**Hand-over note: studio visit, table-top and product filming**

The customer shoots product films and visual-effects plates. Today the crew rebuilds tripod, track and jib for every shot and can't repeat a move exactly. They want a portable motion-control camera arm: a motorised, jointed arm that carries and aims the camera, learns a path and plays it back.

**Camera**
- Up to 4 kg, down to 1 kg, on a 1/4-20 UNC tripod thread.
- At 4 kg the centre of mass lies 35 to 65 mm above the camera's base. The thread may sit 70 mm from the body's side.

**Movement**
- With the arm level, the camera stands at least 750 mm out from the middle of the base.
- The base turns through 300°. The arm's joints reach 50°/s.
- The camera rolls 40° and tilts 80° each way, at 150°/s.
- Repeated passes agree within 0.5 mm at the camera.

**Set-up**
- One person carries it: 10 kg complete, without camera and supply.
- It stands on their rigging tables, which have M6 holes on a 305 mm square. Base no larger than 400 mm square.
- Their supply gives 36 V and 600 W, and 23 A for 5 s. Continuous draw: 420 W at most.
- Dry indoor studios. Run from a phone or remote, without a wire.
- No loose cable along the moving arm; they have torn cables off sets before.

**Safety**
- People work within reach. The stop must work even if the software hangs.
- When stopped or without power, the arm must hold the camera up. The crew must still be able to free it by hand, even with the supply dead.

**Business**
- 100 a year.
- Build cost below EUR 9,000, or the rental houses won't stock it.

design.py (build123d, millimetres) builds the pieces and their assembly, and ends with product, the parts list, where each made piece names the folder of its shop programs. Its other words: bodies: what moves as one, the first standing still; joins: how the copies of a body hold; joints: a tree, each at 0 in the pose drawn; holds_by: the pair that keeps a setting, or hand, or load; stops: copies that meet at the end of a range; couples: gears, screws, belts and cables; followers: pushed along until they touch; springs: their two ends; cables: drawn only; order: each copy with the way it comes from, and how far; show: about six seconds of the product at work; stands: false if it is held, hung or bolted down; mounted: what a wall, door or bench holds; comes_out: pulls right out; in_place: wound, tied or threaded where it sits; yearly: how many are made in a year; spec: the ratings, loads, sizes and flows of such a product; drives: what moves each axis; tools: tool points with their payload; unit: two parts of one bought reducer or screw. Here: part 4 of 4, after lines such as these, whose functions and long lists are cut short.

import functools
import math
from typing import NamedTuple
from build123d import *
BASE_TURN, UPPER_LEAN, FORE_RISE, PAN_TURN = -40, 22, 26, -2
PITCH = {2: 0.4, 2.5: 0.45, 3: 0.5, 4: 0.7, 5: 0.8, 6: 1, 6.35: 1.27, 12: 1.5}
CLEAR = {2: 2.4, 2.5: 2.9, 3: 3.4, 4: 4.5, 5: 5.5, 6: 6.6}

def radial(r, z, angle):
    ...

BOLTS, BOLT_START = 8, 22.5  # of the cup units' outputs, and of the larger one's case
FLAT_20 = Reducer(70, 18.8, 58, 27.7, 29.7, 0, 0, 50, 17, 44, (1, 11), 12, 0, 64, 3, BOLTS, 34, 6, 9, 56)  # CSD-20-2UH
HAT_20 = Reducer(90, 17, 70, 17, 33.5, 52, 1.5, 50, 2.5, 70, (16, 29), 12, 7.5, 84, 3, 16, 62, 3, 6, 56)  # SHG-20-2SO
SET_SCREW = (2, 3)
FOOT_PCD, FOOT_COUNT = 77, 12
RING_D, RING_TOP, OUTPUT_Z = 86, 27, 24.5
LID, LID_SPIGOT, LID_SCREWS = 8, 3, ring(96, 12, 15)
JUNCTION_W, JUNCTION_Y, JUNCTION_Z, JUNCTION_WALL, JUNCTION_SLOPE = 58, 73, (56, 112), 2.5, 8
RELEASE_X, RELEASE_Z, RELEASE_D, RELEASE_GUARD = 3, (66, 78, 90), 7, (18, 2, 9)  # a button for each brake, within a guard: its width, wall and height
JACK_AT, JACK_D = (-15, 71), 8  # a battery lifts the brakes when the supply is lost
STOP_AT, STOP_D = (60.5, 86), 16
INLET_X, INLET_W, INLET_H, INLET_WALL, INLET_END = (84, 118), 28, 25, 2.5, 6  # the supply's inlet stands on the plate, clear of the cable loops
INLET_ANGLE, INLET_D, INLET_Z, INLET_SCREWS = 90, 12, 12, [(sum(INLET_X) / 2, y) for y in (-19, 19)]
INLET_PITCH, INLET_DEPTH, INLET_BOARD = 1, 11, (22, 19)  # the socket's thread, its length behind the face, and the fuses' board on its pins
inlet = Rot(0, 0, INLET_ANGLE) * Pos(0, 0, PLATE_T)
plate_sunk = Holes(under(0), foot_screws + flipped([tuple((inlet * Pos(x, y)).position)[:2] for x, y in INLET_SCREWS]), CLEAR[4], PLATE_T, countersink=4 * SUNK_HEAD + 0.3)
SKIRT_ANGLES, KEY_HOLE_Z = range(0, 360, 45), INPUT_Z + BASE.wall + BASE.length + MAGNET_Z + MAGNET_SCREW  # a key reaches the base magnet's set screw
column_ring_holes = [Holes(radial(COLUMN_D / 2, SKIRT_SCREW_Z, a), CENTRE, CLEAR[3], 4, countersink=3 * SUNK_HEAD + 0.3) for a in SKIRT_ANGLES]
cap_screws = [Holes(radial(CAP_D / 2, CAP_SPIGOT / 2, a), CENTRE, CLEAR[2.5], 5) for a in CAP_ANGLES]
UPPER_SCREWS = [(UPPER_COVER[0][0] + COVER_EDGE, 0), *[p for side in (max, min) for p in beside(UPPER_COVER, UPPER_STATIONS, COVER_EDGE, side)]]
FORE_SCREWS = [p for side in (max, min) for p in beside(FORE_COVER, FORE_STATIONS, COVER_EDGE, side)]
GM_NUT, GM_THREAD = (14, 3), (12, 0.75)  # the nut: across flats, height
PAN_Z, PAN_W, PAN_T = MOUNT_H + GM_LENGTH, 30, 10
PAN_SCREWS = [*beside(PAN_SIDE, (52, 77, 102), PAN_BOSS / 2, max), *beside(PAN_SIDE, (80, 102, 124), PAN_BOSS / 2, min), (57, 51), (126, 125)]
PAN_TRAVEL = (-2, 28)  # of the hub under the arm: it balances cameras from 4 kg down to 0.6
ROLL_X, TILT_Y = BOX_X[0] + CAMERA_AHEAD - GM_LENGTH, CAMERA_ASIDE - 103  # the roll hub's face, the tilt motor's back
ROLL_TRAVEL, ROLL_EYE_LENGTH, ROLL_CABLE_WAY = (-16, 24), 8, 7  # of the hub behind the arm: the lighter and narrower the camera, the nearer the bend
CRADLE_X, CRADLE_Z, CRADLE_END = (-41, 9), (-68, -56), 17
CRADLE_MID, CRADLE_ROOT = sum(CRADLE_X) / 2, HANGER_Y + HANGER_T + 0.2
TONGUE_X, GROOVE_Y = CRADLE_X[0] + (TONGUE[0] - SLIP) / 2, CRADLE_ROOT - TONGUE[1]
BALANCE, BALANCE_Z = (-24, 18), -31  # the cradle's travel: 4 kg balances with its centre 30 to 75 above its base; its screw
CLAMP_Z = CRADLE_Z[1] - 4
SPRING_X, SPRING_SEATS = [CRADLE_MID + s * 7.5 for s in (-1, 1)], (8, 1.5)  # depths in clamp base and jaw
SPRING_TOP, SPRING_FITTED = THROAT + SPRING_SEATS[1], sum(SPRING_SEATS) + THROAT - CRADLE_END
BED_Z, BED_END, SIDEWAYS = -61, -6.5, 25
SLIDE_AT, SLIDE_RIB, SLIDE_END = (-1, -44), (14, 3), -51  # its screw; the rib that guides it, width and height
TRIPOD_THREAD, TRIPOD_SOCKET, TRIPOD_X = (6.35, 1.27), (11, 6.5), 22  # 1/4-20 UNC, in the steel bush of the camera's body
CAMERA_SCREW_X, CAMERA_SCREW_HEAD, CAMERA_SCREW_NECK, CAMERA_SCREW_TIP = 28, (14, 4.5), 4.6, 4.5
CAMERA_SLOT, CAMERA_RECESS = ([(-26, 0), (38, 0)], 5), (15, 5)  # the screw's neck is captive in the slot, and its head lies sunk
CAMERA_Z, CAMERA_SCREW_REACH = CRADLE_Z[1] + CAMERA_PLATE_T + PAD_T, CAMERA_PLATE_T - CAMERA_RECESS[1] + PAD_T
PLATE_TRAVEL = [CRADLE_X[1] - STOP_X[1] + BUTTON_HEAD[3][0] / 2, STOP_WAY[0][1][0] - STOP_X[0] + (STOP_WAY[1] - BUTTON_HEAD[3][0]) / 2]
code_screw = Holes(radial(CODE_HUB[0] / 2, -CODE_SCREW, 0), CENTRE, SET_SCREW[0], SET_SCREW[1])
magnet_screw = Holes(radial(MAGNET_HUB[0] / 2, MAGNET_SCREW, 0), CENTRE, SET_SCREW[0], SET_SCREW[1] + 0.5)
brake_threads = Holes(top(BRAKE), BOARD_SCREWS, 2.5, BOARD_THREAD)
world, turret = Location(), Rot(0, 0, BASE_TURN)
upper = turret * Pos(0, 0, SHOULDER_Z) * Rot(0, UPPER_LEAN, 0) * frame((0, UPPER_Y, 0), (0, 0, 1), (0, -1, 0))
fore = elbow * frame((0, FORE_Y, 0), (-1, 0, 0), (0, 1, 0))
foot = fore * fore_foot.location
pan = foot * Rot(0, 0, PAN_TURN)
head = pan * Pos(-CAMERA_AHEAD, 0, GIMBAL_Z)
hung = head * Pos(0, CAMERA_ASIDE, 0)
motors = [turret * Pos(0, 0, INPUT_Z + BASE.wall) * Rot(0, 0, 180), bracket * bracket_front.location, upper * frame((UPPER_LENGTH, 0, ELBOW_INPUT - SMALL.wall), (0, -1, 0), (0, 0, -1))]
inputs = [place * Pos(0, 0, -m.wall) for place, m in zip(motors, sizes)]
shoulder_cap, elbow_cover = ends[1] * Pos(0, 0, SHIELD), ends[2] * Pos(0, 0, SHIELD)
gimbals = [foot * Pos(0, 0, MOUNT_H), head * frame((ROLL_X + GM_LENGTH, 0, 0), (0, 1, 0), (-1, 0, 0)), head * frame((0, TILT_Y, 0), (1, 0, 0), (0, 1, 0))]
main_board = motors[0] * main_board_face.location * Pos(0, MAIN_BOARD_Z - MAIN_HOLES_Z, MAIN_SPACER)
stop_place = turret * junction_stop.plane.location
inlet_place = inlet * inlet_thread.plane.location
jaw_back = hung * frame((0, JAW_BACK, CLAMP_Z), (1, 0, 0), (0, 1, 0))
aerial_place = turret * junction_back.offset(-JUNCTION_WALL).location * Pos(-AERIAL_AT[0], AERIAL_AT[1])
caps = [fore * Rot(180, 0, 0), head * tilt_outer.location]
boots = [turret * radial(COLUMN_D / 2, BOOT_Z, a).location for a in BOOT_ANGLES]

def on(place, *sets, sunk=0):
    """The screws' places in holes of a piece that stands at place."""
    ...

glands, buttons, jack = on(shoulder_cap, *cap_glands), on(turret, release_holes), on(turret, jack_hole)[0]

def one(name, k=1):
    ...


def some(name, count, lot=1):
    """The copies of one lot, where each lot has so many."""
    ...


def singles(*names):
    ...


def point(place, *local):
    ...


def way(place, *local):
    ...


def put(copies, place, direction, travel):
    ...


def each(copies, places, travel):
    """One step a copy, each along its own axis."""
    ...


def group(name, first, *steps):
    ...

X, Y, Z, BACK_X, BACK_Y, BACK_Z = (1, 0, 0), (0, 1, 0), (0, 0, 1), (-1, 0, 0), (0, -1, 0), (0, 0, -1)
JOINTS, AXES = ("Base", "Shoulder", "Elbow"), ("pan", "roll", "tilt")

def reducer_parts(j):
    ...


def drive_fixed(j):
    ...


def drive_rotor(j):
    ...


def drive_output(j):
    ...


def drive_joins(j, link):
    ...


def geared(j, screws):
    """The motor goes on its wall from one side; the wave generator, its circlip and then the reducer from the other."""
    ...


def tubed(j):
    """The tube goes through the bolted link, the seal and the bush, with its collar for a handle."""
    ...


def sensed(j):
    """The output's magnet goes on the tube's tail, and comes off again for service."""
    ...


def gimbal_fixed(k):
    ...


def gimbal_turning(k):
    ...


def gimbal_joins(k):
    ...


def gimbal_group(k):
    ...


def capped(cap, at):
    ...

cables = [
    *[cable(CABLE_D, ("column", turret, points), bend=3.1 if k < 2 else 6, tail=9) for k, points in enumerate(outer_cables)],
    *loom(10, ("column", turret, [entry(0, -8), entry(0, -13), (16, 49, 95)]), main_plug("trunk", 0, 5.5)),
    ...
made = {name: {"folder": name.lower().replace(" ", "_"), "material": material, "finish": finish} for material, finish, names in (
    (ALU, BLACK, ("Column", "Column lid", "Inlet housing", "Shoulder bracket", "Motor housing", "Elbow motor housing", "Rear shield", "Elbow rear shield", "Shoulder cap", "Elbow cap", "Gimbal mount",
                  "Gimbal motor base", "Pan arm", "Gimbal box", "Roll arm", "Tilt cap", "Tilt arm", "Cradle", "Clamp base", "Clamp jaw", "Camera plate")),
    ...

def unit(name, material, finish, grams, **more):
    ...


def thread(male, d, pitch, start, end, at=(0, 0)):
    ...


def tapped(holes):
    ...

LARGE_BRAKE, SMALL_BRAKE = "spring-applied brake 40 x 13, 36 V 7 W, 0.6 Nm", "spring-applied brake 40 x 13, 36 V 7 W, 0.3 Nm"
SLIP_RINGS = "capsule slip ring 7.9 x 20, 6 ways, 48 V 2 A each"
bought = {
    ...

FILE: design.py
    "Elbow brake": unit(SMALL_BRAKE, "steel", "zinc steel", 85, threads=tapped(brake_threads)), "Elbow brake disc": unit(SMALL_BRAKE, "steel", "steel", 10),
    "Code disc": unit("reflective absolute code disc 26 on a hub for a 10 mm shaft", "aluminium", "aluminium", 2, threads=tapped(code_screw)),
    "Output encoder magnet": unit("diametric ring magnet 14 x 6 x 2.5 on a set-screw hub", "steel", "nickel", 3, threads=tapped(magnet_screw._replace(depth=SET_SCREW[1]))),
    "Gimbal encoder magnet": unit("diametric ring magnet 18 x 10 x 2.5", "steel", "nickel", 3.3),
    "Slip ring": unit(SLIP_RINGS, "PC", "black plastic", 2), "Slip ring stem": unit(SLIP_RINGS, "PC", "black plastic", 1),
    "Braking resistor": unit("thick film power resistor TO-247, insulated, 10 ohm 100 W", "ceramic", "black plastic", 4),
    "Shaft seal": unit("radial shaft seal NBR 15 x 21 x 3", "rubber NBR", "black rubber", 1), "Tube seal": unit("radial shaft seal NBR 6 x 10 x 2", "rubber NBR", "black rubber", 0.2),
    "Tube bush": unit("clip-in plain bearing 6 x 8 for 1.6 mm sheet", "acetal (POM)", "white plastic", 0.1), "Circlip": unit("circlip DIN 471 12 x 1", "spring steel", "blackened steel", 0.5, flexible=True),
    "Wave washer": unit("bearing preload spring washer 18.7 x 15 x 0.2, 1.8 high when free", "spring steel", "steel", 0.2, flexible=True), "Shaft key": unit("parallel key DIN 6885 A 2 x 2 x 8", "steel", "steel", 0.25),
    "Locknut": unit("thin hexagon nut M12 x 0.75, 14 across flats", "brass", "nickel", 1.4, threads=[thread(False, *GM_THREAD, 0, GM_NUT[1])]),
    "Dowel": {"bought": "ISO2338 4x10"}, "Guide pin": {"bought": "ISO2338 4x28"}, "Reducer seal": {"bought": "ORING 52x1"}, "Adapter seal": {"bought": "ORING 56x1"}, "Elbow reducer seal": {"bought": "ORING 56x1"},
    "Elbow cap seal": {"bought": "ORING 49x1.5"}, "Tilt cap seal": {"bought": "ORING 17x1.5"},
    "Cable tie": unit("cable tie 2.5 wide", "PA6", "black plastic", 0.2), "Aerial": unit("self-adhesive film aerial 2.4 GHz, 25 x 6", "PC", "black plastic", 0.3),
    **{name: unit(f"round spacer {size}", "brass", "brass", grams) for name, size, grams in (
        ("Main board spacer", "4.5 x 2.7 x 3", 0.3), ("Drive board spacer", "4.5 x 2.7 x 6", 0.5), ("Controller spacer", "4.5 x 2.7 x 11", 1), ("Gimbal board spacer", "4 x 2.2 x 3", 0.2))},
    **{name: unit(f"silicone cable sleeve {size}", "silicone", "white rubber", grams) for name, size, grams in (
        ("Lead sleeve", "4.5 x 3.8", 0.04), ("Supply grip", "6 x 4", 0.15), ("Gimbal lead sleeve", "3 x 2.3", 0.02), ("Stem sleeve", "6 x 4", 0.03),
        ("Mount sleeve", "10 x 8", 0.3), ("Pad sleeve", "6 x 4", 0.35), ("Groove sleeve", "3.5 x 2.2", 0.3))},
    "Cable gland": {"bought": "GLAND M12", "finish": "black plastic"}, "Battery jack": {"bought": "JACK 5.5x2.1"},
    "Release button": unit("momentary push button 7 mm, one normally open contact, 48 V 1 A", "PA6", "black plastic", 2, threads=[thread(True, RELEASE_D, 0.75, 3, -JUNCTION_WALL)]),
    "Release button nut": unit("panel nut M7 x 0.75", "brass", "nickel", 0.5, threads=[thread(False, RELEASE_D, 0.75, 0, 2.5)]),
    "Battery jack nut": unit("panel nut M8 x 1", "brass", "nickel", 0.6, threads=[thread(False, JACK_D, 1, 0, 2.5)]),
    "Cable boot": unit("right-angle strain relief boot for 7 mm cable", "rubber", "black rubber", 3), "Box grommet": unit("grommet 9 x 7 x 2.5", "rubber", "black rubber", 0.3),
    **{name: unit("self-adhesive tie base 10 x 10 with its cable tie", "PA6", "black plastic", 0.3) for name in ("Trunk clip", "Forearm clip")},
    "Gimbal plug": unit("slim in-line connector pair, 6 ways, 50 V 3 A, keyed and latched", "PA6", "black plastic", 1.5),
    "Stop button": unit("latching emergency stop switch 16 mm, two normally closed contacts, 48 V 1 A", "PA6", "#c0281e plastic", 14, threads=[thread(True, STOP_D, 1, 0, -8)]),
    "Stop button nut": unit("panel nut M16 x 1", "brass", "nickel", 1.5, threads=[thread(False, STOP_D, 1, 0, 2.5)]),
    "Supply socket": unit("L-coded M12 power socket with solder pins, 4 poles, 63 V 16 A", "brass", "nickel", 12, threads=[thread(True, INLET_D, INLET_PITCH, 0, -INLET_END)]),
    "Balance screw": unit("knurled thumb screw M5 x 12", "steel", "blackened steel", 12, threads=[thread(True, 5, PITCH[5], 0, -12)]),
    "Slide screw": unit("knurled thumb screw M5 x 10", "steel", "blackened steel", 12, threads=[thread(True, 5, PITCH[5], 0, -10)]),
    "Clamp screw": unit("knurled thumb screw M4 x 20", "steel", "blackened steel", 10, threads=[thread(True, 4, PITCH[4], 0, -20)]),
    "Camera screw": unit("captive camera screw 1/4-20 UNC", "steel", "stainless steel", 7, threads=[thread(True, *TRIPOD_THREAD, -CAMERA_SCREW_REACH, -CAMERA_SCREW_REACH - CAMERA_SCREW_TIP)]),
    "Camera": unit("stills camera with zoom lens", "PC", "#17171a plastic", 1100, prop=True),
    "Tripod socket": unit("stills camera with zoom lens", "steel", "steel", 3, threads=[thread(False, *TRIPOD_THREAD, 0, TRIPOD_SOCKET[1])])}

UPPER_COVER_SCREWS = len(UPPER_SCREWS)
rim_screws, cover_screw_names = some("Rim screw", len(SKIRT_ANGLES)), some("Cover screw", UPPER_COVER_SCREWS + len(FORE_SCREWS))
plate_screws, base_screws = some("Plate screw", len(plate_sunk.at)), some("Base output screw", HAT_20.output_bolts)
column_screws, lid_screws = some("Column screw", HAT_20.case_bolts), some("Column lid screw", len(LID_SCREWS))
column_parts = [*singles("Column", "Column ring", "Motor adapter", "Column lid", "Braking resistor", "Resistor screw", "Connector box", "Stop button", "Stop button nut", "Main board", "Shoulder bracket",
                         "Shoulder cap", "Connector box lid", "Battery jack", "Battery jack nut", "Aerial"), *rim_screws, *column_screws, *lid_screws,
                *[c for name, count in (("Cable tie", 4), ("Box grommet", 4), ("Cable boot", 2), ("Main board spacer", 4), ("Main board screw", 4), ("Dowel", 2), ("Bracket screw", 4), ("Shield screw", 8),
                                        ("Base motor screw", 4), ("Motor screw", 4), ("Shoulder flange screw", BOLTS), ("Cap screw", 3), ("Cable gland", 2), ("Rating plate", 2),
                                        ("Apron screw", 2), ("Connector box screw", 4), ("Release button", 3), ("Release button nut", 3)) for c in some(name, count)]]
RATIOS, SLOT_PLAY = (101, -160, -160), (CLEAR[5] - 5) / 2  # the base's hat unit is held by its flexspline, so it turns the motor's way
JAW_TURNS = 14  # half of them open the jaw far enough to lift the plate out; after the last the screw is off its thread
# The balance slides: name, fixed body, sliding body, place, axis, travel, a screw that clamps it, what meets the end of its slot, and the slotted arm.
balances = [("pan balance", "pan hub", "pan", point(pan, 0, 0, PAN_Z), way(pan, *BACK_X), PAN_TRAVEL, "Pan hub screw-1", "Gimbal hub-1", "Pan arm-1"),
            ("roll balance", "roll hub", "roll", point(head, ROLL_X, 0, 0), way(head, *BACK_Y), ROLL_TRAVEL, "Roll hub screw-1", "Gimbal hub-2", "Roll arm-1"),
            ("cradle height", "tilt", "cradle", point(hung, TONGUE_X, GROOVE_Y, BALANCE_Z), way(hung, *Z), (BALANCE[0] - SLOT_PLAY, BALANCE[1] + SLOT_PLAY), "Balance screw-1", "Balance screw-1", "Tilt arm-1"),
            ("camera width", "cradle", "clamp", point(hung, *SLIDE_AT, BED_Z), way(hung, *Y), (-SLOT_PLAY, SIDEWAYS + SLOT_PLAY), "Slide screw-1", "Slide screw-1", "Cradle-1")]

product = {
    "name": "Camera motion control arm",
    "yearly": 100,
    "pieces": {**made, **bought},
    "bodies": {
        "base": [*singles("Base plate", "Base ring", "Reducer seal", "Inlet housing", "Supply socket", "Inlet board", "Supply grip"), *plate_screws, *base_screws, *drive_output(1)],
        "column": [*column_parts, *drive_fixed(1), *drive_fixed(2)],
        "upper arm": [*singles("Upper arm", "Upper arm cover", "Elbow motor cover"), *some("Trunk clip", 2), *some("Shoulder output screw", BOLTS), *cover_screw_names[:UPPER_COVER_SCREWS],
                      *some("Elbow motor screw", 4), *some("Elbow case screw", FLAT_20.case_bolts), *some("Elbow shield screw", 2), *some("Elbow cover screw", 2), *drive_output(2), *drive_fixed(3)],
        "forearm": [*singles("Forearm", "Forearm cover", "Forearm clip", "Gimbal plug", "Elbow cap", "Elbow cap seal", "Tip cover", "Gimbal mount", "Mount sleeve"), *some("Elbow output screw", BOLTS),
                    *cover_screw_names[UPPER_COVER_SCREWS:], *some("Foot screw", 4), *some("Pan motor screw", 4), *drive_output(3), *gimbal_fixed(1)],
        "pan hub": [*gimbal_turning(1), *some("Pan hub screw", 4)],
        "pan": [*singles("Pan arm", "Pan arm cover", "Pad sleeve", "Gimbal box", "Gimbal controller", "Gimbal box lid"), *some("Pan cover screw", len(PAN_SCREWS)),
                *[c for name in ("Box screw", "Controller spacer", "Controller screw", "Lid screw", "Gimbal motor screw") for c in some(name, 4)], *gimbal_fixed(2)],
        "roll hub": [*gimbal_turning(2), *some("Roll hub screw", 4)],
        "roll": [*singles("Roll arm", "Tilt cap", "Tilt cap seal"), *some("Gimbal motor screw", 4, 2), *gimbal_fixed(3)],
        "tilt": [*singles("Tilt arm", "Groove sleeve"), *some("Tilt hub screw", 4), *gimbal_turning(3)],
        "cradle": [*singles("Cradle", "Balance screw", "Sensor board", "Sensor pod"), *some("Pod screw", 2)],
        "clamp": [*singles("Clamp base", "Slide screw"), *some("Jaw spring", 2)],
        "jaw": ["Clamp jaw-1", *some("Guide pin", 2)], "clamp screw": ["Clamp screw-1"],
        "camera": [*singles("Camera plate", "Camera pad", "Camera screw", "Camera", "Tripod socket"), *some("Plate stop screw", 2)],
        **{f"{joint.lower()} rotor": drive_rotor(j) for j, joint in enumerate(JOINTS, 1)}},
    "joins": [
        *drive_joins(1, "Base ring-1"), *drive_joins(2, "Upper arm-1"), *drive_joins(3, "Forearm-1"), *gimbal_joins(1), *gimbal_joins(2), *gimbal_joins(3),
        *[[c, "Column lid-1", "press"] for c in some("Dowel", 2)], *[[c, "Motor housing-2", "glue"] for c in some("Rating plate", 2)],
        *[[c, "Column-1", "snap"] for c in some("Cable boot", 2)], *[[c, "Connector box-1", "snap"] for c in some("Box grommet", 4)],
        ["Mount sleeve-1", "Gimbal mount-1", "press"], ["Pad sleeve-1", "Pan arm-1", "press"], ["Groove sleeve-1", "Tilt arm-1", "glue"],
        ["Inlet board-1", "Supply socket-1", "solder"], ["Supply grip-1", "Base ring-1", "glue"], *[[c, "Upper arm-1", "glue"] for c in some("Trunk clip", 2)], ["Forearm clip-1", "Forearm-1", "glue"],
        *[[one(f"{cap} seal"), other, "press"] for cap, link in (("Elbow cap", "Forearm-1"), ("Tilt cap", "Roll arm-1")) for other in (one(cap), link)],
        *[[c, "Clamp jaw-1", "press"] for c in some("Guide pin", 2)], ["Aerial-1", "Connector box lid-1", "glue"], ["Tip cover-1", "Forearm-1", "glue"], ["Camera pad-1", "Camera plate-1", "glue"]],
    "joints": [
        {"name": "base", "type": "hinge", "on": "base", "moves": "column", "at": [0, 0, OUTPUT_Z + 7], "axis": [0, 0, 1], "range": [-170, 170]},
        {"name": "shoulder", "type": "hinge", "on": "column", "moves": "upper arm", "at": point(inputs[1], 0, 0, -30), "axis": way(turret, *Y), "range": [-90 - UPPER_LEAN, 90 - UPPER_LEAN]},
        {"name": "elbow", "type": "hinge", "on": "upper arm", "moves": "forearm", "at": point(inputs[2], 0, 0, -19), "axis": way(turret, *Y),
         "range": [90 + UPPER_LEAN - FORE_RISE - 135, 90 + UPPER_LEAN - FORE_RISE + 135]},
        *[{"name": name, "type": "hinge", "on": on_body, "moves": moved, "at": point(at, 0, 0, 23), "axis": way(at, *Z), "range": [-swing, swing]}
          for name, on_body, moved, at, swing in zip(AXES, ("forearm", "pan", "roll"), ("pan hub", "roll hub", "tilt"), gimbals, (170, 45, 90))],
        *[{"name": name, "type": "slide", "on": on_body, "moves": moved, "at": at, "axis": axis, "range": list(travel), "holds_by": [screw, arm]}
          for name, on_body, moved, at, axis, travel, screw, _, arm in balances],
        {"name": "camera plate", "type": "slide", "on": "clamp", "moves": "camera", "at": point(hung, CRADLE_MID, 0, CRADLE_Z[1]), "axis": way(head, *X), "range": PLATE_TRAVEL,
         "holds_by": ["Clamp jaw-1", "Camera plate-1"]},
        {"name": "clamp screw", "type": "screw", "on": "clamp", "moves": "clamp screw", "at": point(jaw_back, CRADLE_MID, 0, -15), "axis": way(head, *Y), "pitch": PITCH[4], "range": [0, 360 * JAW_TURNS], "comes_out": True},
        {"name": "jaw", "type": "slide", "on": "clamp", "moves": "jaw", "at": point(jaw_back, CRADLE_MID, 0, -15), "axis": way(head, *Y), "range": [0, PITCH[4] * JAW_TURNS]},
        *[{"name": f"{joint.lower()} rotor", "type": "hinge", "on": on_body, "moves": f"{joint.lower()} rotor", "at": point(at, 0, 0, 20), "axis": way(turret, *axis)}
          for joint, on_body, at, axis in zip(JOINTS, ("column", "column", "upper arm"), motors, (BACK_Z, Y, Y))]],
    "stops": [*[{"joint": "camera plate", "at": at, "between": [screw, "Clamp base-1"]} for at, screw in zip(PLATE_TRAVEL, ("Plate stop screw-2", "Plate stop screw-1"))],
              *[{"joint": name, "at": at, "between": [stop, arm]} for name, *_, travel, _, stop, arm in balances for at in travel]],
    "followers": [{"joint": "jaw", "between": ["Clamp jaw-1", "Clamp screw-1"], "toward": 1}],
    "springs": [{"copy": c, "from": ["clamp", point(hung, x, SPRING_TOP - SPRING_FITTED, CLAMP_Z)], "to": ["jaw", point(hung, x, SPRING_TOP, CLAMP_Z)]} for c, x in zip(some("Jaw spring", 2), SPRING_X)],
    "couples": [{"follows": f"{joint.lower()} rotor", "drive": joint.lower(), "ratio": ratio, "between": reducer_parts(j)[:0:-1], "unit": True} for j, (joint, ratio) in enumerate(zip(JOINTS, RATIOS), 1)],
    # At the joint: the motor's torque times the ratio times 0.7, or the reducer's limit where that is lower: its mean torque, and its peak for starts and stops.
    # At full reach with 4 kg the shoulder holds 64 Nm and takes 82 to reach its speed in 0.3 s; the elbow holds 29 and takes 36.
    "drives": [
        {"joint": "base", "by": ["Motor stator-1", "Motor rotor-1"], "rated": 44, "peak": 77, "speed": 90, "brake": True},
        {"joint": "shoulder", "by": ["Motor stator-2", "Motor rotor-2"], "rated": 64, "peak": 120, "speed": 60, "brake": True},
        {"joint": "elbow", "by": ["Elbow motor stator-1", "Elbow motor rotor-1"], "rated": 33, "peak": 64, "speed": 90, "brake": True},
        *[{"joint": name, "by": [one("Gimbal stator", k), one("Gimbal rotor", k)], "rated": 0.4, "peak": 0.7, "speed": 180, "brake": False} for k, name in enumerate(AXES, 1)]],
    "tools": [{"on": "Camera plate-1", "at": point(hung, 0, 0, 0), "payload_kg": 4}],
    "cables": cables,
    "order": [
        group("column", "Column-1",
              group("base drive", "Motor adapter-1", *geared(1, some("Base motor screw", 4))),
              put("@base drive", world, Z, 140), put(column_screws, world, BACK_Z, 50), put("Column ring-1", world, BACK_Z, 35), *each(rim_screws, on(turret, *column_ring_holes), 15),
              put("Reducer seal-1", world, BACK_Z, 10), put("Base ring-1", world, BACK_Z, 30), put(base_screws, world, BACK_Z, 35), *tubed(1), put("Supply grip-1", world, BACK_Z, 10),
              put("Base plate-1", world, BACK_Z, 20), put(plate_screws[:FOOT_COUNT], world, BACK_Z, 25),
              group("inlet", "Inlet housing-1", put("Supply socket-1", inlet_place, Z, 20), {"put": ["Inlet board-1"], "path": [way(inlet, -4, 0, 0), way(inlet, 0, 0, -25)]}),
              put("@inlet", inlet, X, 30), put(plate_screws[FOOT_COUNT:], world, BACK_Z, 25)),
        {"put": ["@column"]},
        *sensed(1), *each(some("Cable boot", 2), boots, 15),
        group("lid", "Column lid-1", put("Braking resistor-1", world, BACK_Z, 10), put("Resistor screw-1", world, BACK_Z, 20), put(some("Dowel", 2), world, Z, 15)),
        put("@lid", world, Z, 20), put(lid_screws, world, Z, 20),
        put(some("Main board spacer", 4), main_board, Z, 30), put("Main board-1", main_board, Z, 30), put(some("Main board screw", 4), main_board, Z, 35),
        group("connector box", "Connector box-1", put(some("Box grommet", 4), turret, X, 10), {"put": some("Cable tie", 4), "in_place": "tied"}, put("Stop button-1", stop_place, Z, 30),
              {"put": ["Stop button nut-1"], "path": [way(stop_place, 0, 0, -20.5), way(turret, 0, 35, 0)]}),
        put("@connector box", turret, Y, 30), put(some("Apron screw", 2), turret, Y, 30),
        group("shoulder", "Shoulder bracket-1", *geared(2, some("Motor screw", 4)), *each(some("Rating plate", 2), [motors[1] * radial(0, 0, a).location for a in (0, 90)], 25),
              put(some("Shoulder flange screw", BOLTS), motors[1], Z, 90)),
        put("@shoulder", world, Z, 20), put(some("Bracket screw", 4), world, Z, 110),
        group("upper arm", "Upper arm-1", *geared(3, some("Elbow motor screw", 4)), put(some("Elbow case screw", FLAT_20.case_bolts), upper, Z, 35), put(some("Trunk clip", 2), upper, BACK_Z, 15)),
        put("@upper arm", upper, BACK_Z, 30), put(some("Shoulder output screw", BOLTS), upper, BACK_Z, 35), *tubed(2), *sensed(2),
        group("forearm", "Forearm-1", put("Tip cover-1", fore, BACK_Z, 10), put("Forearm clip-1", fore, Z, 25)),
        put("@forearm", fore, BACK_Z, 30), put(some("Elbow output screw", BOLTS), fore, BACK_Z, 40), *tubed(3), *sensed(3),
        gimbal_group(1), group("pan unit", "@pan motor", put("Gimbal mount-1", foot, BACK_Z, 10), put(some("Pan motor screw", 4), foot, BACK_Z, 20), put("Mount sleeve-1", foot, BACK_Z, 15)),
        put("@pan unit", foot, Z, 20), put(some("Foot screw", 4), foot, BACK_Z, 40), put("Gimbal plug-1", fore, Z, 20),
        put("Pan arm-1", foot, Z, 15), put(some("Pan hub screw", 4), foot, Z, 25),

        put("Gimbal box-1", pan, X, 20), put(some("Box screw", 4), pan, X, 75), put("Pad sleeve-1", pan, X, 95),
        put("Pan arm cover-1", pan, Y, 10), put(some("Pan cover screw", len(PAN_SCREWS)), pan, Y, 15),
        gimbal_group(2), put("@roll motor", pan, BACK_X, 30), put(some("Gimbal motor screw", 4), pan, X, 75),
        put(some("Controller spacer", 4), pan, X, 60), put("Gimbal controller-1", pan, X, 50), put(some("Controller screw", 4), pan, X, 65), put("Gimbal box lid-1", pan, X, 10), put(some("Lid screw", 4), pan, X, 15),
        put("Roll arm-1", head, BACK_X, 20), put(some("Roll hub screw", 4), head, BACK_X, 20),
        gimbal_group(3), put("@tilt motor", head, Y, 20), put(some("Gimbal motor screw", 4, 2), head, BACK_Y, 20), *capped("Tilt cap", caps[1]),
        put("Tilt arm-1", head, Y, 15), put(some("Tilt hub screw", 4), head, Y, 20), put("Groove sleeve-1", head, Y, 15),
        group("cradle", "Cradle-1", put("Sensor board-1", head, BACK_Z, 10), put("Sensor pod-1", head, BACK_Z, 10), put(some("Pod screw", 2), head, BACK_Z, 20)),
        put("@cradle", head, Y, 15), put("Balance screw-1", head, BACK_Y, 25), put("Clamp base-1", head, Y, 50), put("Slide screw-1", head, BACK_Z, 15),
        group("camera plate", "Camera plate-1", put("Camera pad-1", head, Z, 10), put(some("Plate stop screw", 2), head, BACK_Z, 10),
              {"put": ["Camera screw-1"], "path": [way(head, CAMERA_SLOT[0][0][0] - CAMERA_SCREW_X, 0, 0), way(head, 0, 0, -20)]}, put(singles("Camera", "Tripod socket"), head, Z, 20)),
        {"put": ["@camera plate"], "path": [way(head, 0, 4, 2), way(head, 0, 0, 90)]}, put(some("Jaw spring", 2), head, Y, 20),
        group("jaw", "Clamp jaw-1", put(some("Guide pin", 2), head, BACK_Y, 15)), put("@jaw", head, Y, 25), put("Clamp screw-1", head, Y, 30),
        # every plug is in, and the robot has been tried, before its covers go on
        put("Forearm cover-1", fore, Z, 3), put(cover_screw_names[UPPER_COVER_SCREWS:], fore, Z, 15), *capped("Elbow cap", caps[0]),
        put("Upper arm cover-1", upper, BACK_Z, 60), put(cover_screw_names[:UPPER_COVER_SCREWS], upper, BACK_Z, 15),
        put("Elbow motor cover-1", motors[2], Z, 50), put(some("Elbow cover screw", 2), motors[2], Z, 55),
        group("shoulder cap", "Shoulder cap-1", *each(some("Cable gland", 2), glands, 15)), put("@shoulder cap", motors[1], Z, 45), *each(some("Cap screw", 3), on(shoulder_cap, *cap_screws), 10),
        group("box lid", "Connector box lid-1", put("Aerial-1", aerial_place, BACK_Z, 25), put(some("Release button", 3), turret, BACK_Y, 15), put(some("Release button nut", 3), turret, Y, 15),
              put("Battery jack-1", jack, Z, 20), put("Battery jack nut-1", jack, BACK_Z, 15)),
        put("@box lid", turret, Y, 30), put(some("Connector box screw", 4), turret, Y, 20)],
    "show": [{"move": {"base": 50, "shoulder": -35, "elbow": 25, "pan": -45, "tilt": 12}, "seconds": 1.5},
             {"move": {"base": -70, "shoulder": -55, "elbow": 45, "pan": 60, "roll": 20, "tilt": -15}, "seconds": 2},
             {"move": {"base": -20, "shoulder": -15, "elbow": 50, "pan": 10, "roll": -30, "tilt": 35}, "seconds": 1.5},
             {"move": {"base": 0, "shoulder": 0, "elbow": 0, "pan": 0, "roll": 0, "tilt": 0}, "seconds": 1.5}],
    "stands": False,
    "mounted": ["Base plate-1"],
    "spec": {"grams": 10000, "volts": 36, "watts": 420, "mates": [["Camera screw-1", "1/4-20"], ["Base plate-1", "holes 305"]]}}
